Our customers run small injection presses, and most still have someone at the machine pulling out sprues and parts by hand. I want a Cartesian take-out robot that sits on the fixed platen, dives into the open mould from above, grips the part or sprue and puts it down beside the press. Payload is 5 kg including the gripper. It needs at least 750 mm of dive, 400 mm along the press axis and 1.9 m sideways, at 2.0, 1.0 and 1.5 m/s. Parts come off a vertical mould face but must lie flat on the conveyor, sometimes turned half round. Plan for a pick every 20 seconds.

It has to reach the middle of platens up to 450 mm high, and some moulds open only 350 mm. Above the platen top we have 2.0 m before the crane. The platen has eight M10 threads in four pairs: 38 mm between the two in a pair, 394 mm over the outermost, rows 204 mm apart. Keep the whole thing under 250 kg. There's 230 V single phase, 2 kW at most, and 6 bar air. It talks to the press over Euromap 12, and a stop on the press or on the hand pendant must stop the robot too. We buy the pendant separately. A stop must not drop the part, and the arm must never sink into the mould if power or air fails. Expect warm air, oil mist and plastic dust.

We'd build about 120 a year. I'd like it to cost us under €9,000 each, because above that these customers will stay with the man at the gate. How and where it gets made is up to you.

# The design

### What the dive and the long carry ask for

The controller stops 10 mm short of each buffer, so I make the strokes 2,200, 480 and 850 mm between buffers. That leaves 2,180, 460 and 830 mm to use.

I estimate the moving masses at 16 kg for the arm with its wrist, 31 kg for the cross slide and 48 kg for the carriage with the cross arm. With 5 kg of payload, the lift moves 21 kg, the cross axis 52 kg and the traverse 100 kg. Three cases size the structure:

- carriage at the far end of the beam
- slide at the tip of the cross arm
- arm hanging loaded with no air

### Layout: one pedestal, one beam, one straight arm

| Choice | Taken | Alternative, and why it loses |
|---|---|---|
| Vertical arm | single stage, 1.76 m above the platen at the top | telescopic: lower, but needs a second guide and belt; 2.0 m is free |
| Beam | steel tube 180 x 120 x 4 | aluminium, same section: sags three times as much; 8 mm steel wall: adds about 50 kg and passes 250 kg |
| Traverse drive | toothed belt | 25 mm ball screw over 2.5 m: whirls near 490 rpm, but a 20 mm lead needs 4,500 |
| Motors | induction motors on inverters | servos: quicker, but the cost aim rules them out |
| Wrist | air, with end stops | electric: only 0/90° and 0/180° are needed |

With the carriage at the far end, the beam sags FL³/3EI = 981 N x 1,782³/(3 x 210,000 x 5.64 million) = 1.6 mm. The pedestal's bolts pull on bars inside the beam, and its bottom wall bends over them. I estimate 220 MPa there, still to be tested, so the beam is S355; as every pick repeats most of it, its fatigue life must be worked out.

With the slide at the tip, 52 kg acts about 0.8 m in front of the beam's centre line: 408 N m / 0.13 m between rails = 3.1 kN, or 1.6 kN a block, before the weight of the carriage and cross arm. Size 20 blocks are rated near 17 kN; their life at a pick every 20 s is still to be worked out. The cross arm, a 60 x 120 x 4 tube, uses two size 15 rails, and the vertical arm uses one.

### Three drives from one set of parts

All axes share 32-tooth T10 pulleys, 32 mm belts and size 40 worm gears. One turn moves 320 mm, so the pitch radius is 50.9 mm.

| Axis | Motor, ratio | Rated pull | Load | Brake at belt |
|---|---|---|---|---|
| Traverse | 550 W, 5:1 | 324 N | 100 kg: 3.2 m/s² | 491 N |
| Cross | 250 W, 7.5:1 | 218 N | 52 kg: 4.2 m/s² | 442 N |
| Vertical | 550 W, 5:1 | 324 N | 206 N weight, less 165 N of air | 785 N |

These accelerations leave out the rotors. At 2 m/s the lift motor is above its base frequency and keeps three quarters of its pull, 243 N. Carrying 206 N of weight would leave almost nothing, so a balancing air cylinder helps: (25² - 10²) x π/4 x 0.4 MPa = 165 N. Its stroke displaces 0.35 l against a tank of about 0.66 l, so a relieving regulator holds the pressure.

The traverse belt is tightened to 650 N a run. With the carriage at the drive end, one run is only 0.19 m long and takes 627 N of a 648 N peak pull, so it falls to 23 N or rises to 1,277 N. Eight clamped teeth at 160 N carry 1,280 N, so a peak pull there uses them fully: the clamps must grow to ten teeth.

That belt pulls midway along its shaft, on a keyseat: 1,300 N x 216 mm/4 = 70 N m, about 155 MPa before the notch effect. A peak pull at the drive end raises the load to about 1,900 N and the stress to 230 MPa. That shaft is therefore 42CrMo4, while the two shorter ones are C45. With the notch, about 460 MPa meets a fatigue limit near 475 MPa, so before release it needs a keyless clamping hub or a sum that shows its life.

### A wrist that fits a 350 mm opening

The flip cylinder is 52 mm square and stands inside the arm, whose tube is 54 mm wide inside. A rack and a 24-tooth pinion turn the bracket, and a flat rotary table turns the tool plate. From cup face to the back of the arm's foot is 277 mm.

The cup face is 133 mm from the pivot, so 5 kg there needs 6.5 N m, plus about 1 N m for the table and bracket. Lifting at 10 m/s² doubles this to 15 N m, but the flip gives 14 N m, so the controller must hold loaded lifts and landings to 6 m/s². Four 50 mm cups at -0.6 bar hold about 235 N in shear at a friction of 0.5. Lifting 5 kg at 10 m/s² takes 99 N.

### Making 120 a year

No piece justifies a casting or injection tool. Rails need straight seats on welded tubes, so they lie on welded pads with a shoulder, milled after welding.

| Pieces | Material | Process and what it asks |
|---|---|---|
| Pedestal | S235 | laser, fold, weld; two like halves |
| Beam | S355 tube | saw, mill, drill; a 146 mm end piece welded on, as the full length fits no mill of ours |
| Cross arm, vertical arm | S235 tube | saw, weld pads, mill |
| Carriage and slide plates, wrist | 6061-T6 | mill from plate |
| Pulleys, bearing cups, tank | 6061-T6 | turn; pulleys also milled, the keyed ones broached |
| Shafts; rack and pinion | C45, 42CrMo4; C45 | turn, grind, mill keyseats; mill the rack, hob the pinion |
| Box, trays, guards | DC01 | laser, fold, powder coat |
| Two covers | ABS | vacuum form; 1.5° and 3° draft, 18 mm edges |

Rails, motors, gears, encoders, chains, cylinders, valves and inverters are bought.

### Lines and the stop circuit

Three cable chains carry the lines from axis to axis. Motor cables run unbroken from inverter to motor, so only 24 V is open under the carriage cover. Nine thin lines go down inside the arm.

A stop ramps the inverters down at once and shuts the wrist valves. After 0.5 s the contactor drops and the brakes close. The vacuum valves stay live. "Mould area free" comes from switches, past the processor.

### Building and servicing it

1. Weld, mill and paint the frames; bolt the beam to the pedestal.
2. Fit rails, blocks, electrical box and traverse drive.
3. Add the carriage, then the cross arm with its drive, the first chain and the small cover.
4. Build the slide with the lift drive, second chain, tank and valves. Screw on the arm, which comes from the bench with its guide blocks and wrist, then fit the balancing cylinder and third chain.
5. Run the lines, with the small cover off again, test, and close both covers.

Screws tighten all three belts in place.

### Check against the brief

| Target | Verdict |
|---|---|
| Strokes | met: 2,180, 460 and 830 mm |
| Speeds | met by gearing; 1.5 and 1.0 m/s at about 50 Hz, 2.0 m/s near 70 Hz |
| 5 kg | met by drives, brake and cups, and by the flip up to 6 m/s²; turning on a horizontal axis, its centre must stay within 94 mm of that axis (4.6 N m) |
| Grip the part or sprue | parts: met, on a flat face 110 mm square; sprues: missed, as the cups can't hold one and the tool plate has no air line for a gripper; it must get a spring-closed sprue gripper with a valve and air line of its own, and room for a tenth line inside the arm, and slack for it at the half turn, have to be worked out |
| Lay flat, half turn | met: 90° and 180° |
| Pick every 20 s | to be tested; traverses and dives take about 6 s, and braking heat of about 20 W suits the 200 W resistor |
| 450 mm platen | met: tool axis reaches 258 mm below its top |
| 350 mm opening | met with the cups: 277 mm, leaving 73 mm for part and clearance; to be checked with the sprue gripper: the cups stand 22 mm high, so in their place it has 95 mm for itself, the sprue and clearance |
| 2.0 m headroom | met: 1.76 m |
| Platen threads | met: eight 11 mm holes on the pattern |
| 250 kg | to be weighed: 210 kg estimated, up to 241 kg adding piece by piece |
| 230 V, 2 kW | to be tested: two 550 W axes draw about 1.7 kW with controls; the cross axis on top would pass 2 kW, so the controller never runs all three flat out together |
| 6 bar air | met: regulated to 5.5 bar |
| Euromap 12, both stops | met in the wiring |
| Arm must not sink | met: brake 785 N, or 491 N once it is the 5 N m one, against 206 N without air |
| Stop keeps the part | met in a stop; open if the mains fails on the way down with the part still upright: brake and air then slow 21 kg at 35 m/s², and 5 kg pulls 226 N on cups that hold 235 N dry; a 5 N m brake, which still holds the arm, makes it 156 N and must be fitted, and the grip on oily parts tested; a valve that closes without current would drop the part when the mains fails, so the ejector's air valve is of the normally open kind: the cups keep sucking as long as there is air, and use it until the shut-off valve is closed |
| Warm air, oil mist, dust | to be tested: the rails have only wipers; bare fans would blow oil onto live wiring, so the electrical box's fans and the slots where their air leaves have filter mats made for oil mist, which snap out from outside; as these slow the air, the box's temperature has to be tested with them in place |
| 120 a year | met by processes without hard tooling |
| €9,000 | not costed, which must be done before release; induction motors, shared drive parts and formed covers serve it |

One more hazard stays open. If mains fails just as the carriage enters its slow-down zone at full speed, the brake needs 0.23 m and only 0.21 m is left, so it meets the buffer at about 0.4 m/s, or faster, as the brake takes time to close. The zone's 200 mm cams must be lengthened to cover both. The long tubes and large sheets also need their edges brushed by hand.

The model that follows doesn't yet have the sprue gripper, the ten-tooth belt clamps, the 5 N m lift brake or the longer cams. These hold up its release; without the gripper the robot picks no sprues.

design.py (build123d, millimetres) builds the pieces and their assembly, and ends with product, the parts list, where each made piece names the folder of its shop programs. Its other words: bodies: what moves as one, the first standing still; joins: how the copies of a body hold; joints: a tree, each at 0 in the pose drawn; flexible: thin and springy; stops: copies that meet at the end of a range; couples: gears, screws, belts and cables; cables: drawn only; order: each copy with the way it comes from, and how far; show: about six seconds of the product at work; stands: false if it is held, hung or bolted down; mounted: what a wall, door or bench holds; slings: cloth or cord fast to two bodies; edge: stands at a table's edge; yearly: how many are made in a year; spec: the ratings, loads, sizes and flows of such a product; turn: leaves its place by turning; drives: what moves each axis; tools: tool points with their payload; unit: two parts of one bought reducer or screw. Part 1 of 5:

FILE: design.py
"""Cartesian take-out robot for small injection moulding machines: three belt axes on worm-geared motors, and an air wrist."""

import functools
import math
from collections import defaultdict, namedtuple
from contextlib import contextmanager

from build123d import *


X, Y, Z = Vector(1, 0, 0), Vector(0, 1, 0), Vector(0, 0, 1)
CUT = Mode.SUBTRACT

# A pair is a span, from and to. All stations are in the robot's frame: x along the beam, the cross arm toward -y.

# ---- axes
TRAVERSE_RANGE = (-700, 1500)
CROSS_RANGE = (-250, 230)
VERTICAL_RANGE = (-633, 217)  # the tool reaches the middle of platens up to 515 high
FLIP_RANGE, TURN_RANGE = (0, 90), (0, 180)

# ---- pedestal
FOOT_X, FOOT_Y, FOOT_Z = (-215, 215), (-122, 122), (0, 15)
ANCHOR_X, ANCHOR_Y, ANCHOR_D = (159, 197), 102, 11
COLUMN_X, COLUMN_Y, COLUMN_Z, COLUMN_WALL = (-140, 140), (-110, 110), (15, 307), 4
CAPITAL_Z, CAPITAL_EAR = (307, 322), (190, 90)
BEAM_BOLT_X, BEAM_BOLT_Y, NUT_BAR_SIZE = 168, 68, (40, 162, 12)  # close to the side walls, which carry the load
RATING_X, RATING_Z, RATING_T = (-115, 115), (243, 305), 2

# ---- beam and traverse
BEAM_X, BEAM_Y, BEAM_Z, BEAM_WALL = (-560, 2374), (-90, 90), (322, 442), 4
BEAM_END_X = (2374, 2520)  # a short length of its own, welded on, as the whole beam fits no mill
RAIL_PITCH, RAIL_Y = 60, 65
PAD_T, PAD_LIP = 4, (4, 2)  # every rail lies on a welded pad, against a shoulder so wide and high; both are milled after welding
BEAM_RAIL_FROM = (-487, -518)  # front and rear rail: their screws are staggered
BEAM_PADS = {"Beam pad": 24, "Short pad": 23}  # holes in the two pads under each rail; the beam is moved along the router's table between them
TRAVERSE_Z = 431  # pulley axes
DRIVE_PULLEY_X, RETURN_PULLEY_X = -630, 2430
DRIVE_PLATE_X, DRIVE_PLATE_Z, DRIVE_PLATE_T = (-700, -500), (338, 488), 12
FORK_X, FORK_Y, FORK_Z, FORK_CHEEK = (2347, 2515), (-40, 40), (415, 457), 60
END_GUARD_X, END_GUARD_TOP = (2345, 2520), 520
STOP_SIZE, STOP_SCREWS, STOP_BUFFER_Z = (25, 46, 32), 28, 19  # 4.5 under the belt's teeth
# Each end of an axis has a track of its own, with one cam and two switches, so no state occurs twice. Toward the end they read
# 1-0: slow down, 1-1: end zone, and from OVERTRAVEL before the buffer 0-1: limit. A cam is longer than the way to brake from full speed.
SWITCH_PITCH, OVERTRAVEL = 25, 10
CAM_SIZE, SHORT_CAM_SIZE, CAM_END = (200, 20, 8), (160, 10, 8), 20
BEAM_TRACKS, CROSS_TRACKS, MAST_TRACKS = ((-32, 425), (32, 475)), ((654, -500), (670, -405)), ((-577, 835), (-593, 760))  # for each end: the track, and its leading switch
BOX_X, BOX_Y, BOX_Z = (-460, 460), (96, 256), (328, 513)
LID_LIP, LID_TAB_X, LID_SCREW_Z, LID_EARTH_AT, LID_HOLE_AT = 10, 220, 482, (-396, 108), (-13, 106)
GRILLE_X, GRILLE_Y, GRILLE_SIZE, FAN_HOLES = (-234, -106), 178, 124, 105
VENT_X, VENT_Z, FILTER_SIZE = (-294, -166), 400, (120, 8)  # the fans' air leaves by two fields of slots; a filter lies on each of them, and on each grille
BEAM_TRAY_X, BEAM_TRAY_REAR, BEAM_TRAY_Z = (640, 1720), 222, (363, 400)
SHEET_T = 2

# ---- traverse carriage and cross arm
POST_X, POST_SIZE = (300, 600), (54, 46, 69)
TABLE_X, TABLE_Y, TABLE_Z, TABLE_CORNER = (198, 640), (-130, 230), (545, 565), (232, 214, 190)
TABLE_HOLES_X, TABLE_HOLES_Y = 220, (-115, -90, 9)
BELT_BAR_X, BELT_BAR_T, HANGER_X = (246, 790), 12, (280, 625)
SEAT_X, SEAT_Y, SEAT_W = (332, 448), (-95, 18), 40
ARM_X, ARM_Y, ARM_Z, ARM_WALL = (360, 420), (-996, 46), (602, 722), 4
CROSS_Z, ROOT_PULLEY_Y, TIP_PULLEY_Y = 695, -22, -887
PULLEY_WINDOW, AXLE_PLATE_SIZE, EYE_Y, EYE_BOSS_D = (48, 114), (100, 36, 5), -965, 30
CROSS_RAIL_Z, CROSS_RAIL_FROM, CROSS_RAIL_HOLES = (628, 696), -930, 14
CROSS_GEAR_X = 576
HOUSING_X, HOUSING_Y, HOUSING_TOP, HOUSING_WALL = (460, 539.5), (-72, 72), 750, 12
ARM_STOP_Y, ARM_STOP_T = (-1010, -934), 20
ARM_TRAY_LEFT, ARM_TRAY_Y, ARM_TRAY_Z = 221, (-640, -133), (593, 610)
HOOD_X, HOOD_Y, HOOD_BULGE, HOOD_TOP = (228, 392), (58, 222), (283, 166), 688
COVER_WALL, COVER_DRAFT, HOOD_DRAFT, COVER_EDGE = 3, 1.5, 3, 18

# ---- cross slide
SLIDE_X, SLIDE_Y, SLIDE_Z = (448, 464), (-654, -327), (606, 850)
CROSS_BLOCK_Y = (-600, -400)
DECK_Z, DECK_LEFT, DECK_Y = (850, 862), 150, (SLIDE_Y[0], -376)
LIFT_GEAR_X, LIFT_PULLEY_Y, LIFT_Z = 330, -420, 777
IDLER_D, IDLER_RIM, IDLER_Y, IDLER_SPREAD = 60, 65, -500, 38  # 60 is the least for the back of a T10 belt with steel cords
CARRIER_X, CARRIER_Z, LIFT_BLOCK_Z = (464, 552), (682, 827), (714, 795)
BALANCER_AT, BALANCER_D, BALANCER_Z = (558, -488), 30, (704, 1620)
TANK_X, TANK_Y, TANK_Z, TANK_D, TANK_CAP = (228, 460), -410, 955, 75, (84, 36)
TANK_WALL, TANK_FLOOR, TANK_INSET, TANK_PITCH, TANK_THREAD = 5, 14, 16, 1.5, 14
TANK_NOSE, TANK_RING, TANK_GROOVE, TANK_RELIEF = (72, 9), (68, 2), (68.8, 2, 4.7), (23, 27)  # an O-ring seals in the cap's bore, so a cap can be turned until its screw hole points down
COVER_X, COVER_Y, COVER_Z, COVER_HEM = (143, 407), (-656, -480), (780, 1058), 866
DIAL_AT, DIAL_D, DIAL_HOLE, DIAL_TOP = (229, -570), 62, 74, 1083
HEM_FROM, HEM_R = 160, 5  # the front and the back are cut away to clear the deck and the chain
KNOB_AT, KNOB_HOLE = (-615, 882), 38
DECK_WINDOW, DECK_HOLE_AT, HOSE_HOLE_AT, SLIDE_HOLE_AT, TABLE_HOLE_AT = (-578, -548), (420, -520), (175, -510), (-358, 760), (358, 80)  # ways for the lines
FRAME_X, FRAME_BACK, FRAME_T = (180, 404), -484, 3

# ---- vertical arm and wrist
MAST_X, MAST_Y, MAST_Z, MAST_WALL = (490, 570), (-615, -555), (455, 1470), 3
MAST_RAIL_FROM, MAST_RAIL_HOLES = 457, 17
HEAD_TOP, HEAD_FRONT, HEAD_TAB, HEAD_PLUG, HEAD_GROOVE = 1512, -634, 10, 75, (1492, 1502, 6)
HEAD_PLAY = 2  # for the tolerance and the seam of the tube, beside the plug and beside the chain
HEAD_NOTCH = (514, -612)  # the chain's loop lies in it at the top of the stroke
LIFT_BELT_X = 516
ANCHOR_SIZE = (54, 70)
SOLE_Z, SOLE_FRONT = (443, 455), -659
FLIP_Z, RACK_MODULE, PINION_TEETH, RACK_D, RACK_Z = 365, 2, 24, 20, (311, 403)
WRIST_X, WRIST_SLOT, WRIST_R = (498, 562), (519, 551), 26
CHEEK_T, WEB_FROM, WEB_T, WEB_W = 12, 45, 10, 70
FLIP_STROKE, FLIP_STOP_ARM, FLIP_STOP_HEAD = 40, 28, 7  # two stop screws set the ends of the flip, inside the stock stroke
TURNER_SIZE, TOOL_SIZE, TOOL_T, CUP_PITCH, SUCTION_D = (80, 48), 80, 8, 60, 50

# ---- what the three drives share: T10 belts 32 wide on pulleys of 32 teeth, worm gears of size 40
BELT_W, BELT_T, BELT_PITCH = 32, 2, 10
PULLEY_TEETH, PULLEY_D, PULLEY_W, FLANGE_D, FLANGE_PCD = 32, 100, 34, 106, 76
GEAR_CENTRES, GEAR_FACE, GEAR_HUB, GEAR_NECK, GEAR_PCD, GEAR_PILOT = 40, 36.5, 39, 78, 75, 60
SHAFT_D, JOURNAL_D, STUB_D, SHAFT_BODY = 18, 20, 8, 130
KEY_SIZE = (6, 28)  # DIN 6885 A
BELL_D, BELL_L, ENCODER_D, ENCODER_L = 88, 25, 48, 35
TETHER_T, TETHER_PCD = 0.3, 72
CUP_D, CUP_L, CUP_PCD = 68, 15, 56  # bearing cup
TUBE_D, TUBE_L, TUBE_FLANGE, TUBE_FLAT, TUBE_SPIGOT = 50, 104, 10, 34, 9  # bearing tube
AXLE_D, AXLE_SPAN, SPACER_D = 15, 60, 20
FIT, GRIP, SEAT_GRIP = 0.02, 0.01, 0.02  # comes off a shaft that slides into its bore; goes onto one that carries a bearing (k5); comes off a bearing's seat (N7)

Rail = namedtuple("Rail", "w h end screw sink block holes height")
RAIL_20 = Rail(20, 17.5, 30, 5, 8.5, (77, 44), (36, 32), 30)
RAIL_15 = Rail(15, 12.5, 25, 4, 5.3, (57, 34), (26, 26), 24)

Motor = namedtuple("Motor", "flange pcd bolt pilot shaft shaft_l d fins cowl box")  # IEC flange B14
MOTOR_63 = Motor(90, 75, 5, 60, 11, 23, 110, 84, 182, (72, 72, 94, 58))
MOTOR_71 = Motor(105, 85, 6, 70, 14, 30, 132, 132, 257, (92, 128, 115, 75))

Chain = namedtuple("Chain", "pitch radius h w fixed moving tongues")  # fixed, moving: its two runs; tongues: 1 on the outer wall, -1 on the inner
BEAM_CHAIN = Chain(52.5, 100, 44, 114, 750, 1062, (1, -1))
ARM_CHAIN = Chain(47, 92.5, 40, 70, 950, 320, (1, 1))
MAST_CHAIN = Chain(35, 60, 25, 48, 648, 140, (-1, -1))
BEAM_CHAIN_AT, ARM_CHAIN_AT, MAST_CHAIN_AT = (1450, 156, 487), (280, -945, 707.5), (492.5, -585, 1578)
CHAIN_WALL, BAND_T, TONGUE_L, TONGUE_HOLES, PIVOT_D = 1.5, 1, 36, 24, 14

CONTROLLER_SIZE, JUNCTION_SIZE, BOARD_T, BOARD_LIFT, BOARD_MARGIN = (220, 130), (70, 50), 1.6, 8, 4.5
CONTROLLER_PLUGS = {"24 V": (-96, -57), "safety": (100, 12), "inverters": (-46, -57), "pendant": (-32, -57), "press": (62, -57),
                    "traverse encoder": (-94, 56), "carriage": (-62, 54), "slide": (11, 54), "wrist": (58, 54)}
JUNCTION_PLUGS = {"signal cable": (-11.5, 16), "encoder": (-30, 5), "valves": (20, 5), **{k + 1: (9.3 * (k - 3) - 2, -12) for k in range(7)}, 8: (-2, -20)}  # the switches' are numbered

# ---- standard parts
PITCH = {3: 0.5, 4: 0.7, 5: 0.8, 6: 1, 8: 1.25, 10: 1.5, 12: 1.75}
CLEARANCE = {3: 3.4, 4: 4.5, 5: 5.5, 6: 6.6, 8: 9, 10: 11}
COUNTERBORE = {3: 6.5, 4: 8, 5: 10, 6: 11, 8: 15, 10: 18}
CAP_HEAD = {3: (5.5, 2.5), 4: (7, 3), 5: (8.5, 4), 6: (10, 5), 8: (13, 6), 10: (16, 8)}  # diameter, key
BUTTON_HEAD = {3: (5.7, 1.65, 2), 4: (7.6, 2.2, 2.5), 5: (9.5, 2.75, 3), 6: (10.5, 3.3, 4)}  # diameter, height, key
HEX_HEAD = {5: (8, 3.5), 6: (10, 4)}  # across flats, height
BEARINGS = {6002: (15, 20.4, 32, 9), 6004: (20, 27, 42, 12)}  # bore, inner ring, outside, width
DRILL_POINT = math.tan(math.radians(20))
PIN, DOWEL = (5, 24), (8, 20)
WASHERS = {"Washer": (6.4, 17, 3), "Small washer": (4.3, 12, 1), "End washer": (6.6, 22, 2)}  # bore, outside, thickness
CLINCH_NUTS = {3: (4.2, 6.3, 1.5), 4: (5.4, 7.9, 2), 5: (6.4, 8.7, 2)}  # shank, body, height
WELD_NUTS = {"Weld nut": (6, 22, 6), "Stop nut": (8, 22, 8)}  # thread, diameter, height
CLIP_GROOVE, CLIP_D, CLIP_T = 12, 23, 1.3
CLIP_AT = GEAR_HUB + 0.4  # end play for the lengths of hub, sleeve and pulley


def mid(span):
    return (span[0] + span[1]) / 2


def size(span):
    return span[1] - span[0]


def about(centre, length):
    return (centre - length / 2, centre + length / 2)


def four(a, b, centre=(0, 0)):
    """The corners of a rectangle a x b."""
    return [(centre[0] + i * a / 2, centre[1] + j * b / 2) for i, j in ((-1, -1), (1, -1), (1, 1), (-1, 1))]


def circle_of(count, d, first=0):
    return [(d / 2 * math.cos(a := math.radians(first + 360 * k / count)), d / 2 * math.sin(a)) for k in range(count)]


# ---- sizes that follow
PILOT_BORE, LEAD_IN = GEAR_PILOT + 0.05, 0.5
BELT_UNDER, BELT_OVER = PULLEY_D / 2, PULLEY_D / 2 + BELT_T
DEGREES_A_MM = 360 / (PULLEY_TEETH * BELT_PITCH)
LIFT_BELT_BACK = IDLER_Y - IDLER_D / 2
LIFT_BELT_FACE = LIFT_BELT_BACK - BELT_T
BELT_SIDE = LIFT_BELT_FACE - 3  # head, sole and wrist end here, clear of the teeth
MAST_AT = (mid(MAST_X), mid(MAST_Y))
RACK_LINE = RACK_D / 2 - 1 - RACK_MODULE  # from the rack's axis to its pitch line
PINION_R = RACK_MODULE * PINION_TEETH / 2
PINION_W, PINION_HUB = 18, (26, 11)
FLIP_Y = MAST_AT[1] - RACK_LINE - PINION_R
RACK_STROKE = PINION_R * math.radians(size(FLIP_RANGE))
SWITCH_Z = mid(CROSS_RAIL_Z)
MAST_BLOCK_TOP = MAST_Y[0] - PAD_T - RAIL_15.height
CARRIER_Y = (SLIDE_Y[0], MAST_Y[0] - 3)
MAST_CHAIN_SIDE = MAST_CHAIN.radius - MAST_CHAIN.h / 2
HEAD_RIGHT = MAST_CHAIN_AT[0] + MAST_CHAIN_SIDE
HOOD_ARC = Edge.make_three_point_arc((HOOD_X[0], HOOD_Y[0]), HOOD_BULGE, (HOOD_X[1], HOOD_Y[1]))


# ======== Places, holes and the order of assembly: filled in by the plan further down

Hole = namedtuple("Hole", "kind at way d depth pitch")  # kind: drill, blind, sink (flat bottom), ream, bore or tap
PLACES, HOLES, BODIES = defaultdict(list), defaultdict(list), defaultdict(list)
SCREWS, JOINS, STEPS = {}, [], [[]]
CAP, BUTTON, HEX, SET = "ISO4762", "ISO7380", "ISO4017", "ISO4026"
SCREW_NAMES = {CAP: "Cap screw", BUTTON: "Button screw", HEX: "Hex bolt", SET: "Set screw"}


def frame(at, z=Z, x=None):
    """A place at a point, with its own z, and x if that matters."""
    z = Vector(z)
    return Plane(at, x or (X if abs(z.X) < 0.5 else Y), z).location


def put(name, body, *places):
    """Enters copies of a piece, and gives their names."""
    first = len(PLACES[name]) + 1
    PLACES[name] += [p if isinstance(p, Location) else Pos(*p) for p in places]
    copies = [f"{name}-{first + k}" for k in range(len(places))]
    BODIES[body] += copies
    return copies


def fit(copies, side, travel=60, **more):
    """A step of the assembly: the copies come from that side."""
    STEPS[-1].append({"put": copies, **({"from": [round(v, 6) for v in side], "travel": travel} if side and STEPS[-1] else {}), **more})
    return copies


@contextmanager
def aside(name, side, travel, step=None):
    """What is fitted in here is built on the bench, and then goes in as one. step: a last short move, seen from its place."""
    STEPS.append([])
    yield
    steps = STEPS.pop()
    STEPS[-1].append({"group": name, "steps": steps})
    STEPS[-1].append({"put": ["@" + name], **({"path": [list(step), list(side * travel)]} if step else {"from": [round(v, 6) for v in side], "travel": travel})})


def join(kind, one, *others):
    JOINS.extend([one, other, kind] for other in others)


def hole(name, kind, at, way, d, depth, pitch=None):
    """Enters a hole in the nearest copy of a piece, in its own coordinates. Distance along its x counts little, as rails are long."""
    at = Vector(at)
    off = lambda back: math.hypot(*(k * v for k, v in zip((0.05, 1, 1), (back * Pos(at)).position)))
    back = min((p.inverse() for p in PLACES[name]), key=off)
    start, end = ((back * Pos(p)).position for p in (at, at + Vector(way)))
    new = Hole(kind, tuple(round(v, 3) + 0 for v in start), tuple(round(v, 6) + 0 for v in end - start), d, round(depth, 3), pitch or (PITCH[d] if kind == "tap" else None))
    if new not in HOLES[name]:
        HOLES[name].append(new)


def screw(kind, d, length, body, seats, way, through, into, grip, sink=0, then=None):
    """Screws that enter the first of through at the seats, sunk so deep, and reach the thread in into, or a nut, after grip."""
    name, way, seats = f"{SCREW_NAMES[kind]} M{d}x{length}", Vector(way), [Vector(s) for s in seats]
    SCREWS[name] = (kind, d, length)
    for seat in seats:
        if sink:
            hole(through[0], "sink", seat, way, COUNTERBORE[d], sink)
        for piece in through:
            hole(piece, "drill", seat, way, CLEARANCE[d], grip)
        if into:
            hole(into, "tap", seat + way * grip, way, d, sink + length - grip + 2 * PITCH[d])
    copies, out = put(name, body, *(frame(s + way * sink, -way) for s in seats)), length + sink + 2
    return fit(copies, None, path=[list(way * -out), list(then)]) if then else fit(copies, -way, out)


def set_screw(d, length, body, tip, way):
    """A set screw that bears on the point tip."""
    name = f"{SCREW_NAMES[SET]} M{d}x{length}"
    SCREWS[name] = (SET, d, length)
    fit(put(name, body, frame(tip - way * length, -way)), -way, length + 45)


def on(place, points, z=0):
    """Points of a piece's face, in the robot's frame."""
    return [(place * Pos(u, v, z)).position for u, v in points]


def axis_of(place, way=Z):
    return (place * Pos(way)).position - place.position


# ======== Features


def plane(name, normal, span):
    """The plane from which a sketch in the robot's stations is extruded over the span, in the piece's own coordinates."""
    base = {"x": Plane.YZ.offset(span[0]), "y": Plane.XZ.offset(-span[1]), "z": Plane.XY.offset(span[0])}[normal]
    return Plane(PLACES[name][0].inverse() * base.location)


def contour(points):
    """A face inside the corners (u, v) or (u, v, radius)."""
    ends = []
    for k, p in enumerate(points):
        here, r = Vector(*p[:2]), p[2] if len(p) > 2 else 0
        a, b = ((Vector(*q[:2]) - here).normalized() for q in (points[k - 1], points[(k + 1) % len(points)]))
        half = math.radians(a.get_angle(b)) / 2
        reach = r / math.tan(half) if r else 0
        ends.append((here + a * reach, here + (a + b).normalized() * (r / math.sin(half) - r) if r else None, here + b * reach))
    edges = []
    for (start, middle, end), following in zip(ends, ends[1:] + ends[:1]):
        if middle is not None:
            edges.append(Edge.make_three_point_arc(start, middle, end))
        if (following[0] - end).length > 1e-6:
            edges.append(Edge.make_line(end, following[0]))
    face = Face(Wire(edges))
    return face if face.normal_at().Z > 0 else -face


def outline(points, mode=Mode.ADD):
    add(contour(points), mode=mode)


def spanned(us, vs, r=0):
    """The corners of a rectangle over two spans."""
    return [(u, v, r) for u, v in four(size(us), size(vs), (mid(us), mid(vs)))]


def between(us, vs, r=0, mode=Mode.ADD):
    outline(spanned(us, vs, r), mode)


def circles(points, d, mode=Mode.ADD):
    with Locations(*points):
        Circle(d / 2, mode=mode)


def strip(path, t):
    """The corners of a strip t thick on the left of the path. A third number is the inner radius of the bend there."""
    near, far = [], []
    for k, p in enumerate(path):
        here = Vector(*p[:2])
        ways = [(Vector(*b[:2]) - Vector(*a[:2])).normalized() for a, b in zip(path[max(k - 1, 0):k + 1], path[max(k - 1, 0) + 1:k + 2])]
        left = [Z.cross(w) for w in ways]
        shift = here + (left[0] + left[-1]) * (t / (1 + left[0].dot(left[-1])))
        radii = (0, 0) if len(p) < 3 else (p[2] + t, p[2]) if ways[0].cross(ways[-1]).Z > 0 else (p[2], p[2] + t)
        near.append((here.X, here.Y, radii[0]))
        far.append((shift.X, shift.Y, radii[1]))
    return near + far[::-1]


def tube_section(us, vs, wall):
    between(us, vs, 2 * wall)
    between((us[0] + wall, us[1] - wall), (vs[0] + wall, vs[1] - wall), wall, CUT)


def chamfered(profile):
    """A turned profile (diameter, z) or (diameter, z, chamfer), as corners (radius, z)."""
    points, corners = [Vector(p[0] / 2, p[1]) for p in profile], []
    for k, (here, p) in enumerate(zip(points, profile)):
        cut = [here + (q - here).normalized() * p[2] for q in (points[k - 1], points[(k + 1) % len(points)])] if len(p) > 2 else [here]
        corners += [(c.X, c.Y) for c in cut]
    return corners


def turn(profile, mode=Mode.ADD):
    revolve(Plane.XZ * contour(chamfered(profile)), Axis.Z, mode=mode)


def slab(xs, ys, zs, mode=Mode.ADD):
    with Locations((mid(xs), mid(ys), mid(zs))):
        Box(size(xs), size(ys), size(zs), mode=mode)


def rod(d, zs, at=(0, 0), mode=Mode.ADD, along=Z):
    """A cylinder over a span, along z or another axis through the point."""
    with Locations(Pos(*at) * frame(Vector(along) * mid(zs), along)):
        Cylinder(d / 2, size(zs), mode=mode)


def hexagon(flats, zs, mode=Mode.ADD):
    extrude(Pos(0, 0, zs[0]) * contour(circle_of(6, flats / math.cos(math.radians(30)))), size(zs), mode=mode)


def first_drill(h):
    """Diameter and full depth of the hole that is drilled for a tap or a reamer."""
    return (round(h.d - h.pitch + 0.001, 1), h.depth + 2 * h.pitch) if h.kind == "tap" else (round(h.d - 0.2, 1), h.depth + 0.5)


def holes(name, bought=False):
    """Cuts the piece's holes. A thread is plain, and a bore has a lead-in; in a made piece the drill runs on past tap and reamer to a point."""
    tools = []
    for h in HOLES[name]:
        corners = [(0, 0), (h.d / 2, 0), (h.d / 2, h.depth), (0, h.depth)]
        if h.kind == "bore":
            corners[1:2] = [(h.d / 2 + LEAD_IN, 0), (h.d / 2, LEAD_IN)]
        if h.kind == "blind":
            corners[3] = (0, h.depth + h.d / 2 * DRILL_POINT)
        if h.kind in ("tap", "ream") and not bought:
            d, depth = first_drill(h)
            corners[3:] = [(d / 2, h.depth), (d / 2, depth), (0, depth + d / 2 * DRILL_POINT)]
        tools.append(frame(h.at, h.way) * Solid.revolve(Plane.XZ * contour(corners), 360, Axis.Z))
    if tools:
        add(tools, mode=CUT)


# ======== Pedestal and beam


def make_foot():
    with BuildPart() as p:
        with BuildSketch():
            between(FOOT_X, FOOT_Y, 4)
            RectangleRounded(size(COLUMN_X) - 40, size(COLUMN_Y) - 40, 20, mode=CUT)
        extrude(amount=size(FOOT_Z))
        holes("Foot")
    return p.part


def make_column_half():
    with BuildPart() as p:
        with BuildSketch(plane("Column half", "z", COLUMN_Z)):
            outline(strip([(COLUMN_X[0], 0), (COLUMN_X[0], COLUMN_Y[0], COLUMN_WALL), (COLUMN_X[1], COLUMN_Y[0], COLUMN_WALL), (COLUMN_X[1], 0)], COLUMN_WALL))
        extrude(amount=size(COLUMN_Z))
        holes("Column half")
    return p.part


def make_capital():
    with BuildPart() as p:
        with BuildSketch():
            between(COLUMN_X, COLUMN_Y, 2 * COLUMN_WALL)
            RectangleRounded(2 * CAPITAL_EAR[0], 2 * CAPITAL_EAR[1], 15)
            RectangleRounded(size(COLUMN_X) - 60, size(COLUMN_Y) - 70, 20, mode=CUT)
        extrude(amount=size(CAPITAL_Z))
        holes("Capital")
    return p.part


def make_rating_plate():
    with BuildPart() as p:
        with BuildSketch(plane("Rating plate", "y", (COLUMN_Y[0] - RATING_T, COLUMN_Y[0]))):
            between(RATING_X, RATING_Z, 3)
        extrude(amount=RATING_T)
        holes("Rating plate")
    return p.part


def make_beam():
    with BuildPart() as p:
        with BuildSketch(plane("Beam", "x", BEAM_X)):
            tube_section(BEAM_Y, BEAM_Z, BEAM_WALL)
        extrude(amount=size(BEAM_X))
        holes("Beam")
    return p.part


def beam_window():
    return spanned((BEAM_END_X[0] - 14, RETURN_PULLEY_X + 62), about(0, size(FORK_Y) + 2), 7)


def make_beam_end():
    with BuildPart() as p:
        with BuildSketch(plane("Beam end", "x", BEAM_END_X)):
            tube_section(BEAM_Y, BEAM_Z, BEAM_WALL)
        extrude(amount=size(BEAM_END_X))
        with BuildSketch(plane("Beam end", "z", (BEAM_Z[1] - BEAM_WALL, BEAM_Z[1]))):
            outline(beam_window())
        extrude(amount=BEAM_WALL, mode=CUT)
        holes("Beam end")
    return p.part


def make_beam_cap():
    with BuildPart() as p:
        with BuildSketch():
            RectangleRounded(size(BEAM_Y) - BEAM_WALL, size(BEAM_Z) - BEAM_WALL, 1.5 * BEAM_WALL)
        extrude(amount=ARM_WALL)
    return p.part


def make_nut_bar():
    return block("Nut bar", NUT_BAR_SIZE)


DRIVE_PAD_SIZE = (56, 80, 8)


def make_drive_pad():  # takes a drive plate's screws inside the beam
    return block("Drive pad", DRIVE_PAD_SIZE)


def rail_pad(name, r, count):
    """Its origin is the rail's: on the seat, at one end."""
    (lip, high), half = PAD_LIP, r.w / 2
    with BuildPart() as p:
        with BuildSketch(Plane.YZ):
            between((-half - lip, half + 1), (-PAD_T, 0))
            between((-half - lip, -half), (0, high))
        extrude(amount=rail_length(r, count))
        holes(name)
    return p.part


def make_beam_pad():
    return rail_pad("Beam pad", RAIL_20, BEAM_PADS["Beam pad"])


def make_short_pad():
    return rail_pad("Short pad", RAIL_20, BEAM_PADS["Short pad"])


def drive_plate(name, ys):
    with BuildPart() as p:
        with BuildSketch(plane(name, "y", ys)):
            between(DRIVE_PLATE_X, DRIVE_PLATE_Z, 4)
        extrude(amount=DRIVE_PLATE_T)
        holes(name)
    return p.part


def make_drive_plate():
    return drive_plate("Drive plate", (BEAM_Y[1], BEAM_Y[1] + DRIVE_PLATE_T))


def make_bearing_plate():
    return drive_plate("Bearing plate", (BEAM_Y[0] - DRIVE_PLATE_T, BEAM_Y[0]))


def make_drive_guard():
    ys, left, (low, top) = about(0, size(BEAM_Y) + 2 * DRIVE_PLATE_T), DRIVE_PLATE_X[0] - SHEET_T, (DRIVE_PLATE_Z[0] - SHEET_T - 0.5, DRIVE_PLATE_Z[1] + SHEET_T)
    with BuildPart() as p:
        with BuildSketch(plane("Drive guard", "y", ys)):
            outline(strip([(DRIVE_PLATE_X[1] - 20, top), (left, top, SHEET_T), (left, low, SHEET_T), (BEAM_X[0] - 2, low)], SHEET_T))
        extrude(amount=size(ys))
        holes("Drive guard")
    return p.part


def make_fork():  # carries the return pulley in the beam's window
    with BuildPart() as p:
        with BuildSketch(plane("Fork", "z", (BEAM_Z[1], FORK_Z[1]))):
            between(FORK_X, FORK_Y)
        extrude(amount=FORK_Z[1] - BEAM_Z[1])
        with BuildSketch(plane("Fork", "z", FORK_Z)):
            between(about(RETURN_PULLEY_X, FORK_CHEEK), FORK_Y)
        extrude(amount=size(FORK_Z))
        with BuildSketch(plane("Fork", "z", FORK_Z)):
            between(about(RETURN_PULLEY_X, 120), about(0, AXLE_SPAN), 8.5)
        extrude(amount=size(FORK_Z), mode=CUT)
        holes("Fork")
    return p.part


def make_end_guard():
    half, low, gap = FORK_Y[1] + SHEET_T, BEAM_Z[1] + 1, 2 * SHEET_T + 0.5
    with BuildPart() as p:
        with BuildSketch(plane("End guard", "x", END_GUARD_X)):
            outline(strip([(half, low), (half, END_GUARD_TOP, SHEET_T), (-half, END_GUARD_TOP, SHEET_T), (-half, low)], SHEET_T))
        extrude(amount=size(END_GUARD_X) - gap)
        with BuildSketch(plane("End guard", "y", about(0, 2 * (half - gap)))):
            outline(strip([(END_GUARD_X[1], low), (END_GUARD_X[1], END_GUARD_TOP, SHEET_T), (END_GUARD_X[0], END_GUARD_TOP)], SHEET_T))
        extrude(amount=2 * (half - gap))
        with BuildSketch(plane("End guard", "z", (END_GUARD_TOP - SHEET_T, END_GUARD_TOP))):  # a sight slot over the belt
            with Locations((END_GUARD_X[1] - 45, 0)):
                SlotOverall(36, 10, rotation=90)
        extrude(amount=SHEET_T, mode=CUT)
        holes("End guard")
    return p.part


def block(name, sizes):
    """A plain block that stands on its origin."""
    with BuildPart() as p:
        with BuildSketch():
            Rectangle(*sizes[:2])
        extrude(amount=sizes[2])
        holes(name)
    return p.part


def make_stop_block():
    return block("Stop block", STOP_SIZE)


def make_cam():
    return block("Cam", CAM_SIZE)


def make_short_cam():
    return block("Short cam", SHORT_CAM_SIZE)


def make_beam_tray():
    with BuildPart() as p:
        with BuildSketch(plane("Beam tray", "x", BEAM_TRAY_X)):
            outline(strip([(BEAM_Y[1], BEAM_TRAY_Z[1]), (BEAM_Y[1], BEAM_TRAY_Z[0], SHEET_T), (BEAM_TRAY_REAR, BEAM_TRAY_Z[0], SHEET_T), (BEAM_TRAY_REAR, BEAM_TRAY_Z[0] + 16)], SHEET_T))
        extrude(amount=size(BEAM_TRAY_X))
        holes("Beam tray")
    return p.part


# ======== Electrical box

BOX_RIM = BOX_Z[1] - SHEET_T


def make_box():
    gap, rear = 2 * SHEET_T + 0.5, BOX_Y[1] - SHEET_T
    with BuildPart() as p:
        with BuildSketch(plane("Box", "x", (BOX_X[0] + gap, BOX_X[1] - gap))):
            outline(strip([(BOX_Y[0], BOX_RIM), (BOX_Y[0], BOX_Z[0], SHEET_T), (rear, BOX_Z[0])], SHEET_T))
        extrude(amount=size(BOX_X) - 2 * gap)
        with BuildSketch(plane("Box", "y", (BOX_Y[0] + gap, rear))):
            outline(strip([(BOX_X[0], BOX_Z[1]), (BOX_X[0], BOX_Z[0], SHEET_T), (BOX_X[1], BOX_Z[0], SHEET_T), (BOX_X[1], BOX_Z[1])], SHEET_T))
        extrude(amount=rear - BOX_Y[0] - gap)
        holes("Box")
    return p.part


def make_box_back():  # welded on, as the box is too deep to fold from one blank
    with BuildPart() as p:
        with BuildSketch(plane("Box back", "y", (BOX_Y[1] - SHEET_T, BOX_Y[1]))):
            outline([(BOX_X[0], BOX_Z[0], 2 * SHEET_T), (BOX_X[1], BOX_Z[0], 2 * SHEET_T), (BOX_X[1], BOX_RIM), (BOX_X[0], BOX_RIM)])
            with Locations(*((x, VENT_Z) for x in VENT_X)), GridLocations(13, 1, 8, 1):  # the fans' air leaves here
                SlotOverall(90, 6, rotation=90, mode=CUT)
        extrude(amount=SHEET_T)
        holes("Box back")
    return p.part


def make_lid():
    top, low = BOX_Z[1] + SHEET_T, LID_SCREW_Z - 12
    ys = (BOX_Y[0] - SHEET_T - 0.2, BOX_Y[1] + SHEET_T + 0.2)
    with BuildPart() as p:
        with BuildSketch(plane("Lid", "x", BOX_X)):
            outline(strip([(ys[1], low), (ys[1], top, SHEET_T), (ys[0], top, SHEET_T), (ys[0], low)], SHEET_T))
        extrude(amount=size(BOX_X))
        with BuildSketch(plane("Lid", "y", ys)):  # the lips are cut back to two tabs each
            between(BOX_X, (low, top - LID_LIP))
            for x in (-LID_TAB_X, LID_TAB_X):
                outline([(x - 16, top), (x - 16, low, 3), (x + 16, low, 3), (x + 16, top)], CUT)
        extrude(amount=size(ys), mode=CUT)
        with BuildSketch(plane("Lid", "z", (BOX_Z[1], top))):
            circles([(x, GRILLE_Y) for x in GRILLE_X], GRILLE_SIZE - 8)
        extrude(amount=SHEET_T, mode=CUT)
        holes("Lid")
    return p.part


def make_grille():
    edge, spoke, slot, pitch = GRILLE_SIZE / 2 - 6, 1.5, 7, 11
    with BuildPart() as p:
        with BuildSketch():
            RectangleRounded(GRILLE_SIZE, GRILLE_SIZE, 4)
        extrude(amount=SHEET_T)
        for i, j in four(2, 2):  # slanting slots between a cross of spokes
            with BuildSketch():
                for near in range(15, 15 + 7 * pitch, pitch):
                    outline([(i * near, 0), (i * (near + slot), 0), (0, j * (near + slot)), (0, j * near)])
                between((i * spoke, i * edge), (j * spoke, j * edge), mode=Mode.INTERSECT)
            extrude(amount=SHEET_T, mode=CUT)
        holes("Grille")
    return p.part


def board(name, sizes):
    with BuildPart() as p:
        with BuildSketch():
            RectangleRounded(*sizes, 2)
            circles(board_holes(sizes), 3.2, CUT)
        extrude(amount=BOARD_T)
    return p.part


def board_holes(sizes):
    """A hole at each corner, and in a long board one at the middle of each long side."""
    w, h = (side - 2 * BOARD_MARGIN for side in sizes)
    return four(w, h) + [(0, v) for v in about(0, h) if w > 150]


def make_controller_board():
    return board("Controller board", CONTROLLER_SIZE)


def make_junction_board():
    return board("Junction board", JUNCTION_SIZE)


# ======== Pulleys, shafts and their small parts: the three drives share them

KEYWAY_TO = SHAFT_D / 2 + 2.8
SEAT_D, BODY_D = SHAFT_D - FIT, JOURNAL_D + GRIP
STUB_END, SEAT_END = 88, CLIP_AT + 5


def sleeve(bore, d, length):
    return [(bore, 0), (d, 0, 0.3), (d, length, 0.3), (bore, length)]


def bearing_bore(half):
    """Seats for two bearings 6002 against a shoulder, from the face at half back to the other."""
    seat, inner = BEARINGS[6002][2] - SEAT_GRIP, PULLEY_W / 2 - BEARINGS[6002][3]
    return [(seat, half, 0.5), (seat, inner), (28, inner), (28, -inner), (seat, -inner), (seat, -half, 0.5)]


def clip_groove(z):
    return [(SEAT_D, z), (CLIP_GROOVE, z), (CLIP_GROOVE, z + CLIP_T + 0.05), (SEAT_D, z + CLIP_T + 0.05)]


# A shaft has its origin in the middle of the worm wheel, and +z toward the encoder.
ENCODER_END = [*clip_groove(CLIP_AT), (SEAT_D, SEAT_END, 0.5), (STUB_D, SEAT_END), (STUB_D, STUB_END, 0.5), (0, STUB_END)]
PULLEY_AT = -(GEAR_HUB + SHAFT_BODY + PULLEY_W / 2)
SHORT_END = PULLEY_AT - PULLEY_W / 2 + 0.5  # inside the pulley, so that the end screw clamps it
LONG_PULLEY_AT = -(BEAM_Y[1] + DRIVE_PLATE_T + GEAR_FACE)
LONG_END = LONG_PULLEY_AT + BEAM_Y[0] - DRIVE_PLATE_T - CUP_L
STUD_FOOT, STUD_SEAT = 28, LIFT_BELT_X - PULLEY_W / 2 - SLIDE_X[1]
TANK_L = size(TANK_X) - 2 * TANK_INSET
TANK_END = [(TANK_D - 2 * TANK_WALL, 0), (TANK_NOSE[0] - 0.1, 0, 0.5), (TANK_NOSE[0] - 0.1, TANK_GROOVE[1]), TANK_GROOVE[:2], TANK_GROOVE[::2], (TANK_NOSE[0] - 0.1, TANK_GROOVE[2]),
            (TANK_NOSE[0] - 0.1, TANK_NOSE[1]), (TANK_D, TANK_NOSE[1], 1)]
TURNED = {
    "Drive shaft": [(0, SHORT_END), (SEAT_D, SHORT_END, 0.5),
                    (SEAT_D, -GEAR_HUB - SHAFT_BODY), (BODY_D, -GEAR_HUB - SHAFT_BODY, 0.3), (BODY_D, -GEAR_HUB, 0.3), (SEAT_D, -GEAR_HUB), *ENCODER_END],
    "Traverse shaft": [(0, LONG_END), (BODY_D, LONG_END, 0.5), (BODY_D, LONG_PULLEY_AT - PULLEY_W / 2, 0.3), (SEAT_D, LONG_PULLEY_AT - PULLEY_W / 2), *ENCODER_END],
    "Shaft sleeve": sleeve(SHAFT_D + 0.2, 25, -GEAR_HUB - LONG_PULLEY_AT - PULLEY_W / 2),
    "Drive pulley": [(SHAFT_D, -PULLEY_W / 2, 0.3), (PULLEY_D, -PULLEY_W / 2, 0.3), (PULLEY_D, PULLEY_W / 2, 0.3), (SHAFT_D, PULLEY_W / 2, 0.3)],
    "Return pulley": [(PULLEY_D, -PULLEY_W / 2, 0.3), (PULLEY_D, PULLEY_W / 2, 0.3), *bearing_bore(PULLEY_W / 2)],
    "Idler": [(IDLER_RIM, -PULLEY_W / 2 - 2, 0.3), (IDLER_RIM, -PULLEY_W / 2), (IDLER_D, -PULLEY_W / 2), (IDLER_D, PULLEY_W / 2),
              (IDLER_RIM, PULLEY_W / 2), (IDLER_RIM, PULLEY_W / 2 + 2, 0.3), *bearing_bore(PULLEY_W / 2 + 2)],
    "Inner spacer": sleeve(AXLE_D + 0.2, SPACER_D, PULLEY_W - 2 * BEARINGS[6002][3]),
    "Pinion spacer": sleeve(AXLE_D + 0.2, SPACER_D, (size(WRIST_X) - PINION_W) / 2 - BEARINGS[6002][3]),
    "Hub spacer": sleeve(AXLE_D + 0.2, SPACER_D, (size(WRIST_X) - PINION_W) / 2 - BEARINGS[6002][3] - PINION_HUB[1]),
    "Outer spacer": sleeve(AXLE_D, SPACER_D - FIT, (AXLE_SPAN - PULLEY_W) / 2),
    "Fork axle": [(0, 0), (AXLE_D - FIT, 0, 0.5), (AXLE_D - FIT, size(FORK_Y), 0.5), (0, size(FORK_Y))],
    "Arm axle": [(0, 0), (AXLE_D - FIT, 0, 0.5), (AXLE_D - FIT, size(ARM_X), 0.5), (0, size(ARM_X))],
    "Idler stud": [(0, -6), (AXLE_D - FIT, -6, 0.5), (AXLE_D - FIT, 0), (STUD_FOOT, 0), (STUD_FOOT, STUD_SEAT - 4), (SPACER_D, STUD_SEAT - 4), (SPACER_D, STUD_SEAT),
                   (AXLE_D - FIT, STUD_SEAT), (AXLE_D - FIT, STUD_SEAT + PULLEY_W, 0.5), (0, STUD_SEAT + PULLEY_W)],
    "Bearing cup": [(BEARINGS[6004][2] - SEAT_GRIP, 0, 0.5), (CUP_D, 0, 0.5), (CUP_D, CUP_L, 0.5), (36, CUP_L), (36, BEARINGS[6004][3]), (BEARINGS[6004][2] - SEAT_GRIP, BEARINGS[6004][3])],
    "Bearing tube": [(28, -TUBE_SPIGOT), (GEAR_PILOT, -TUBE_SPIGOT, 0.5), (GEAR_PILOT, 0), (BELL_D, 0, 0.5), (BELL_D, TUBE_FLANGE, 0.5), (TUBE_D, TUBE_FLANGE), (TUBE_D, TUBE_L, 0.5),
                     (BEARINGS[6004][2] - SEAT_GRIP, TUBE_L, 0.5), (BEARINGS[6004][2] - SEAT_GRIP, TUBE_L - BEARINGS[6004][3]), (28, TUBE_L - BEARINGS[6004][3])],
    "Encoder bell": [(PILOT_BORE, 0, 0.5), (BELL_D, 0, 0.5), *(c for z in (4, 9, 14, 19) for c in ((BELL_D, z), (BELL_D - 4, z), (BELL_D - 4, z + 2), (BELL_D, z + 2))),
                     (BELL_D, BELL_L, 0.5), (PILOT_BORE, BELL_L, 0.5)],
    "Hanger": sleeve(9, 25, TABLE_Z[0] - TRAVERSE_Z - BELT_OVER - BELT_BAR_T),
    "Tank tube": [*TANK_END, *((d, TANK_L - z, *chamfer) for d, z, *chamfer in TANK_END[::-1])],
    "Tank cap": [(0, 0), (TANK_CAP[0], 0, 2), (*TANK_CAP, 1), (TANK_D, TANK_CAP[1]), (TANK_D, TANK_RELIEF[1]), (TANK_D + 1, TANK_RELIEF[1]), (TANK_D + 1, TANK_RELIEF[0]),
                 (TANK_NOSE[0], TANK_RELIEF[0], 0.6), (TANK_NOSE[0], TANK_FLOOR), (0, TANK_FLOOR)],
    "Flip axle": [(0, 0), (AXLE_D - FIT, 0, 0.5), (AXLE_D - FIT, size(WRIST_X) + 2 * (CHEEK_T + 1), 0.5), (0, size(WRIST_X) + 2 * (CHEEK_T + 1))],
}
KEYSEATS = {"Drive shaft": (0, PULLEY_AT), "Traverse shaft": (0, LONG_PULLEY_AT)}
KEY_FLOOR = SHAFT_D / 2 - 3.5


def turned(name):
    with BuildPart() as p:
        turn(TURNED[name])
        for z in KEYSEATS.get(name, ()):
            with BuildSketch(Plane.YZ.offset(KEY_FLOOR)):
                with Locations((0, z)):
                    SlotOverall(KEY_SIZE[1], KEY_SIZE[0], rotation=90)
            extrude(amount=KEY_SIZE[0], mode=CUT)
        holes(name)
    return p.part


def make_drive_shaft():
    return turned("Drive shaft")


def make_traverse_shaft():
    return turned("Traverse shaft")


def make_shaft_sleeve():
    return turned("Shaft sleeve")


def make_idler():
    return turned("Idler")


def make_inner_spacer():
    return turned("Inner spacer")


def make_pinion_spacer():
    return turned("Pinion spacer")


def make_hub_spacer():
    return turned("Hub spacer")


def make_outer_spacer():
    return turned("Outer spacer")


def make_fork_axle():
    return turned("Fork axle")


def make_arm_axle():
    return turned("Arm axle")


def make_idler_stud():
    return turned("Idler stud")


def make_bearing_cup():
    return turned("Bearing cup")


def tube_flat():
    """What is cut off the flange, to clear the housing's front wall."""
    return spanned((TUBE_FLAT, BELL_D / 2 + 1), about(0, BELL_D * 0.7))


def make_bearing_tube():  # its spigot shares one bore with the gear's, so that the shaft's three bearings are in line
    with BuildPart() as p:
        turn(TURNED["Bearing tube"])
        with BuildSketch():
            outline(tube_flat())
        extrude(amount=TUBE_FLANGE, mode=CUT)
        holes("Bearing tube")
    return p.part


def make_encoder_bell():
    return turned("Encoder bell")


def make_hanger():
    return turned("Hanger")


def make_tank_tube():
    return turned("Tank tube")


def make_tank_cap():
    return turned("Tank cap")


def make_flip_axle():
    return turned("Flip axle")


def tooth_gap():
    """A gap of the T10 profile, on +x. Its root has the radius of the cutter."""
    root, out = PULLEY_D / 2 - 2.6, PULLEY_D / 2 + 3
    half = lambda r: 3.3 + (r - PULLEY_D / 2) * math.tan(math.radians(25))
    return [(out, -half(out)), (out, half(out)), (root, half(root), 2.1), (root, -half(root), 2.1)]


def pulley(name, keyed):
    with BuildPart() as p:
        turn(TURNED[name])
        with BuildSketch():
            with PolarLocations(0, PULLEY_TEETH):
                outline(tooth_gap())
            if keyed:
                between((0, KEYWAY_TO), about(0, KEY_SIZE[0]))
        extrude(amount=PULLEY_W / 2, both=True, mode=CUT)
        holes(name)
    return p.part


def make_drive_pulley():
    return pulley("Drive pulley", True)


def make_return_pulley():
    return pulley("Return pulley", False)


def make_pulley_flange():
    with BuildPart() as p:
        with BuildSketch():
            Circle(FLANGE_D / 2)
            Circle(FLANGE_PCD / 2 - 8, mode=CUT)
        extrude(amount=SHEET_T)
        holes("Pulley flange")
    return p.part


BELT_CLAMP_SIZE, CLAMP_SCREWS, BELT_GAP = (80, 56, 28), (60, 44), (5.6, 2.7)  # eight teeth, of 160 N each
CROSS_CLAMP_L, CROSS_CLAMP_SIDE, CROSS_CLAMP_H, CROSS_CLAMP_SCREWS = 70, (-49, 20), 20, (50, 18, (0, -33))  # seven teeth; screwed on one side of the belt, as the lift gear lies on the other


def make_belt_clamp():
    length, width, height = BELT_CLAMP_SIZE
    with BuildPart() as p:
        with BuildSketch():
            Rectangle(length, width)
        extrude(amount=height)
        with BuildSketch(Plane.XY.offset(height)):
            with GridLocations(BELT_PITCH, 1, length // BELT_PITCH, 1):  # gaps for the belt's teeth
                RectangleRounded(BELT_GAP[0], BELT_W + 3, 2.2)
        extrude(amount=-BELT_GAP[1], mode=CUT)
        holes("Belt clamp")
    return p.part


def make_cross_clamp():
    with BuildPart() as p:
        with BuildSketch():
            between(about(0, CROSS_CLAMP_L), CROSS_CLAMP_SIDE)
        extrude(amount=CROSS_CLAMP_H)
        with BuildSketch(Plane.XY.offset(CROSS_CLAMP_H)):  # the land beside the belt, which the screws clamp
            between(about(0, CROSS_CLAMP_L), (CROSS_CLAMP_SIDE[0], -BELT_W / 2 - 2))
        extrude(amount=BELT_T)
        with BuildSketch(Plane.XY.offset(CROSS_CLAMP_H)):
            with GridLocations(BELT_PITCH, 1, CROSS_CLAMP_L // BELT_PITCH, 1):  # gaps for the belt's teeth
                RectangleRounded(BELT_GAP[0], BELT_W + 3, 2.2)
        extrude(amount=-BELT_GAP[1], mode=CUT)
        holes("Cross clamp")
    return p.part


# ======== Traverse carriage and cross arm


def make_post():
    return block("Post", POST_SIZE)


def make_belt_bar():
    half, lug = BELT_CLAMP_SIZE[1] / 2, about(mid(POST_X), 2 * SWITCH_PITCH + 30)
    with BuildPart() as p:
        with BuildSketch(plane("Belt bar", "z", (TRAVERSE_Z + BELT_OVER, 0))):
            side = [(BELT_BAR_X[0], half, 2), (lug[0], half, 6), (lug[0], half + 16, 6), (lug[1], half + 16, 6), (lug[1], half, 6), (BELT_BAR_X[1], half, 2)]
            outline(side + [(x, -y, r) for x, y, r in side[::-1]])
        extrude(amount=BELT_BAR_T)
        holes("Belt bar")
    return p.part

def make_table():
    with BuildPart() as p:
        with BuildSketch(plane("Table", "z", TABLE_Z)):
            outline([(TABLE_X[0], TABLE_Y[0], 18), (TABLE_X[1], TABLE_Y[0], 18), (TABLE_X[1], 125, 18), (HOOD_X[1] + 30, 125, 18), (HOOD_X[1] + 30, TABLE_Y[1], 10),
                     TABLE_CORNER, (HOOD_X[0] - 10, 40, 10), (TABLE_X[0], 40, 10)])
        extrude(amount=size(TABLE_Z))
        holes("Table")
    return p.part


def make_arm_seat():
    return block("Arm seat", (size(SEAT_X), SEAT_W, ARM_Z[0] - TABLE_Z[1]))


def arm_windows():
    return [spanned(about(mid(ARM_X), PULLEY_WINDOW[0]), about(y, PULLEY_WINDOW[1]), 4.5) for y in (ROOT_PULLEY_Y, TIP_PULLEY_Y)]


def make_cross_arm():
    with BuildPart() as p:
        with BuildSketch(plane("Cross arm", "y", ARM_Y)):
            tube_section(ARM_X, ARM_Z, ARM_WALL)
        extrude(amount=size(ARM_Y))
        with BuildSketch(plane("Cross arm", "z", (ARM_Z[1] - 2 * ARM_WALL, ARM_Z[1]))):
            for corners in arm_windows():
                outline(corners)
        extrude(amount=2 * ARM_WALL, mode=CUT)
        holes("Cross arm")
    return p.part


def make_cross_pad():
    return rail_pad("Cross pad", RAIL_15, CROSS_RAIL_HOLES)


def make_arm_cap():
    with BuildPart() as p:
        with BuildSketch():
            RectangleRounded(size(ARM_X) - ARM_WALL, size(ARM_Z) - ARM_WALL, 1.5 * ARM_WALL)
        extrude(amount=ARM_WALL)
    return p.part


def make_axle_plate():
    with BuildPart() as p:
        with BuildSketch():
            RectangleRounded(*AXLE_PLATE_SIZE[:2], 4)
        extrude(amount=AXLE_PLATE_SIZE[2])
        holes("Axle plate")
    return p.part


def make_eye_boss():  # takes a lifting eye
    with BuildPart() as p:
        with BuildSketch():
            Circle(EYE_BOSS_D / 2)
        extrude(amount=ARM_WALL)
        holes("Eye boss")
    return p.part


def make_arm_stop():
    right, nose = ARM_X[1] + ARM_STOP_T, ARM_Y[0] - ARM_WALL - 0.5
    with BuildPart() as p:
        with BuildSketch(plane("Arm stop", "z", (ARM_Z[1] - 80, ARM_Z[1]))):
            outline([(ARM_X[1], ARM_STOP_Y[1]), (ARM_X[1], nose), (mid(ARM_X), nose), (mid(ARM_X), ARM_STOP_Y[0]), (right, ARM_STOP_Y[0], 22), (right, ARM_STOP_Y[1])])
        extrude(amount=76)
        holes("Arm stop")
    return p.part


def make_arm_tray():
    with BuildPart() as p:
        with BuildSketch(plane("Arm tray", "y", ARM_TRAY_Y)):
            outline(strip([(ARM_TRAY_LEFT, ARM_TRAY_Z[1]), (ARM_TRAY_LEFT, ARM_TRAY_Z[0], SHEET_T), (ARM_X[0], ARM_TRAY_Z[0], SHEET_T), (ARM_X[0], ARM_TRAY_Z[0] + 38)], SHEET_T))
        extrude(amount=size(ARM_TRAY_Y))
        holes("Arm tray")
    return p.part


HOUSING_LUG, HOUSING_RIM = (26, 14), 8


def make_gear_housing():
    (front, rear), base, lug = HOUSING_Y, TABLE_Z[1], TABLE_Z[1] + HOUSING_LUG[1]
    with BuildPart() as p:
        with BuildSketch(plane("Gear housing", "x", HOUSING_X)):
            outline([(front - HOUSING_LUG[0], base), (rear + HOUSING_LUG[0], base), (rear + HOUSING_LUG[0], lug), (rear, lug, 11), (rear, HOUSING_TOP, 45),
                     (front, HOUSING_TOP, 28), (front, lug, 11), (front - HOUSING_LUG[0], lug)])
        extrude(amount=size(HOUSING_X))
        with BuildSketch(plane("Gear housing", "x", HOUSING_X)):  # hollow from the arm's side
            outline([(front + 14, lug, 12), (rear - HOUSING_RIM, lug, 12), (rear - HOUSING_RIM, HOUSING_TOP - HOUSING_RIM, 37), (front + 14, HOUSING_TOP - HOUSING_RIM, 18)])
        extrude(amount=size(HOUSING_X) - HOUSING_WALL, mode=CUT)
        holes("Gear housing")
    return p.part


def make_chain_block():
    return block("Chain block", (ARM_CHAIN.w, 30, 30))


def make_gland_plate():
    xs, front = (HOOD_X[0] + 14, ARM_X[0] - 4), HOOD_Y[0]
    with BuildPart() as p:
        with BuildSketch(plane("Gland plate", "x", xs)):
            outline(strip([(front - 17, TABLE_Z[1]), (front + SHEET_T, TABLE_Z[1], SHEET_T), (front + SHEET_T, HOOD_TOP - COVER_WALL - 6)], SHEET_T))
        extrude(amount=size(xs))
        holes("Gland plate")
    return p.part


def drafted(corners_at, zs, edge):
    """A solid whose sides lean in from its foot to its top, where it is rounded."""
    lean = size(zs) * math.tan(math.radians(COVER_DRAFT))
    with BuildPart() as p:
        loft([Pos(0, 0, zs[0]) * corners_at(lean), Pos(0, 0, zs[1]) * corners_at(0)], ruled=True)
        fillet(p.edges().group_by(Axis.Z)[-1], edge)
    return p.part


def hood_body(inset=0, below=0):
    """The small cover's skin, or with inset its forming tool. It runs on past the two sides that are trimmed open."""
    centre, r = HOOD_ARC.arc_center - Vector(HOOD_X[1], HOOD_Y[0]), HOOD_ARC.radius - inset
    height, slope = HOOD_TOP - TABLE_Z[1] - inset, math.tan(math.radians(HOOD_DRAFT))
    with BuildPart() as p:
        with Locations((centre.X, centre.Y, -below)):
            Cone(r + below * slope, r - height * slope, height + below, align=(Align.CENTER, Align.CENTER, Align.MIN))
        fillet(p.edges().sort_by(Axis.Z)[-1], COVER_EDGE - inset)
    return p.part


def make_hood():
    with BuildPart() as p:
        add(hood_body())
        add(hood_body(COVER_WALL, 1), mode=CUT)
        slab((-2 * size(HOOD_X), 0), (0, 2 * size(HOOD_Y)), (0.3, HOOD_TOP), Mode.INTERSECT)
        holes("Hood")
    return p.part


HOOD_BRACKET_SIZE = (32, 20, 100)  # foot, width, height


def make_hood_bracket():  # its leg leans with the hood's wall
    foot, width, height = HOOD_BRACKET_SIZE
    with BuildPart() as p:
        with BuildSketch(Plane.XZ):
            outline(strip([(-foot, 0), (0, 0, FRAME_T), (-height * math.tan(math.radians(HOOD_DRAFT)), height)], FRAME_T))
        extrude(amount=width / 2, both=True)
        holes("Hood bracket")
    return p.part


# ======== Cross slide

COVER_BOSS = (110, 88, 10)  # across its foot and its top, and its height


@functools.cache
def cover_body(inset=0, below=0):
    """The large cover's skin about the middle of its dial, or with inset its forming tool. It runs on past the side that is trimmed open."""
    xs, ys = (COVER_X[0] - DIAL_AT[0] + inset, COVER_X[1] - DIAL_AT[0] + 30), (COVER_Y[0] - DIAL_AT[1] + inset, COVER_Y[1] - DIAL_AT[1] - inset)
    section = lambda grow: contour([(u, v, COVER_EDGE + 2 - inset + grow) for u, v in four(size(xs) + 2 * grow, size(ys) + 2 * grow, (mid(xs), mid(ys)))])
    foot, top, height = COVER_BOSS
    with BuildPart() as p:
        add(drafted(section, (-size(COVER_Z) - below, -inset), COVER_EDGE - inset))
        slide = inset * math.tan(math.atan2(height, (foot - top) / 2) / 2)
        revolve(Plane.XZ * contour([(0, -inset - 1), (foot / 2 + 8, -inset - 1), (foot / 2 + 8, -inset), (foot / 2 - slide, -inset, 8 + inset),
                                    (top / 2 - slide, height - inset, 9 - inset), (0, height - inset)]), Axis.Z)
    return p.part


def make_cover():
    with BuildPart() as p:
        add(cover_body())
        add(cover_body(COVER_WALL, 1), mode=CUT)
        split(bisect_by=Plane.YZ.offset(COVER_X[1] - DIAL_AT[0]), keep=Keep.BOTTOM)
        with BuildSketch(plane("Cover", "y", about(mid(COVER_Y), 220))):
            between((HEM_FROM, COVER_X[1] + 20), (COVER_Z[0] - 20, COVER_HEM), HEM_R)
        extrude(amount=220, mode=CUT)
        holes("Cover")
    return p.part


def make_slide_plate():
    with BuildPart() as p:
        with BuildSketch(plane("Slide plate", "x", SLIDE_X)):
            outline([(SLIDE_Y[0], SLIDE_Z[0], 6), (SLIDE_Y[1], SLIDE_Z[0], 6), (SLIDE_Y[1], LIFT_Z, 30), (DECK_Y[1], SLIDE_Z[1]), (SLIDE_Y[0], SLIDE_Z[1])])
            circles([(LIFT_PULLEY_Y, LIFT_Z)], 36, CUT)
        extrude(amount=size(SLIDE_X))
        holes("Slide plate")
    return p.part


def make_carrier():  # holds the blocks of the vertical rail
    step = MAST_AT[0] - RAIL_15.block[1] / 2 - 1
    with BuildPart() as p:
        with BuildSketch(plane("Carrier", "z", CARRIER_Z)):
            outline([(CARRIER_X[0], CARRIER_Y[0]), (CARRIER_X[1], CARRIER_Y[0]), (CARRIER_X[1], MAST_BLOCK_TOP), (step, MAST_BLOCK_TOP),
                     (step, CARRIER_Y[1]), (CARRIER_X[0], CARRIER_Y[1])])
        extrude(amount=size(CARRIER_Z))
        holes("Carrier")
    return p.part


ROOT_STRIKER_SIZE, TIP_STRIKER_SIZE, CLAMP_ARM_SIZE = (50, 40, 78), (40, 28, 19), (76, 149, 16)


def make_root_striker():
    return block("Root striker", ROOT_STRIKER_SIZE)


def make_tip_striker():
    return block("Tip striker", TIP_STRIKER_SIZE)


def make_clamp_arm():
    return block("Clamp arm", CLAMP_ARM_SIZE)


STEADY_X, STEADY_Y = (SLIDE_X[1], BALANCER_AT[0] + 24), (BALANCER_AT[1] - 19, BALANCER_AT[1] + 21)
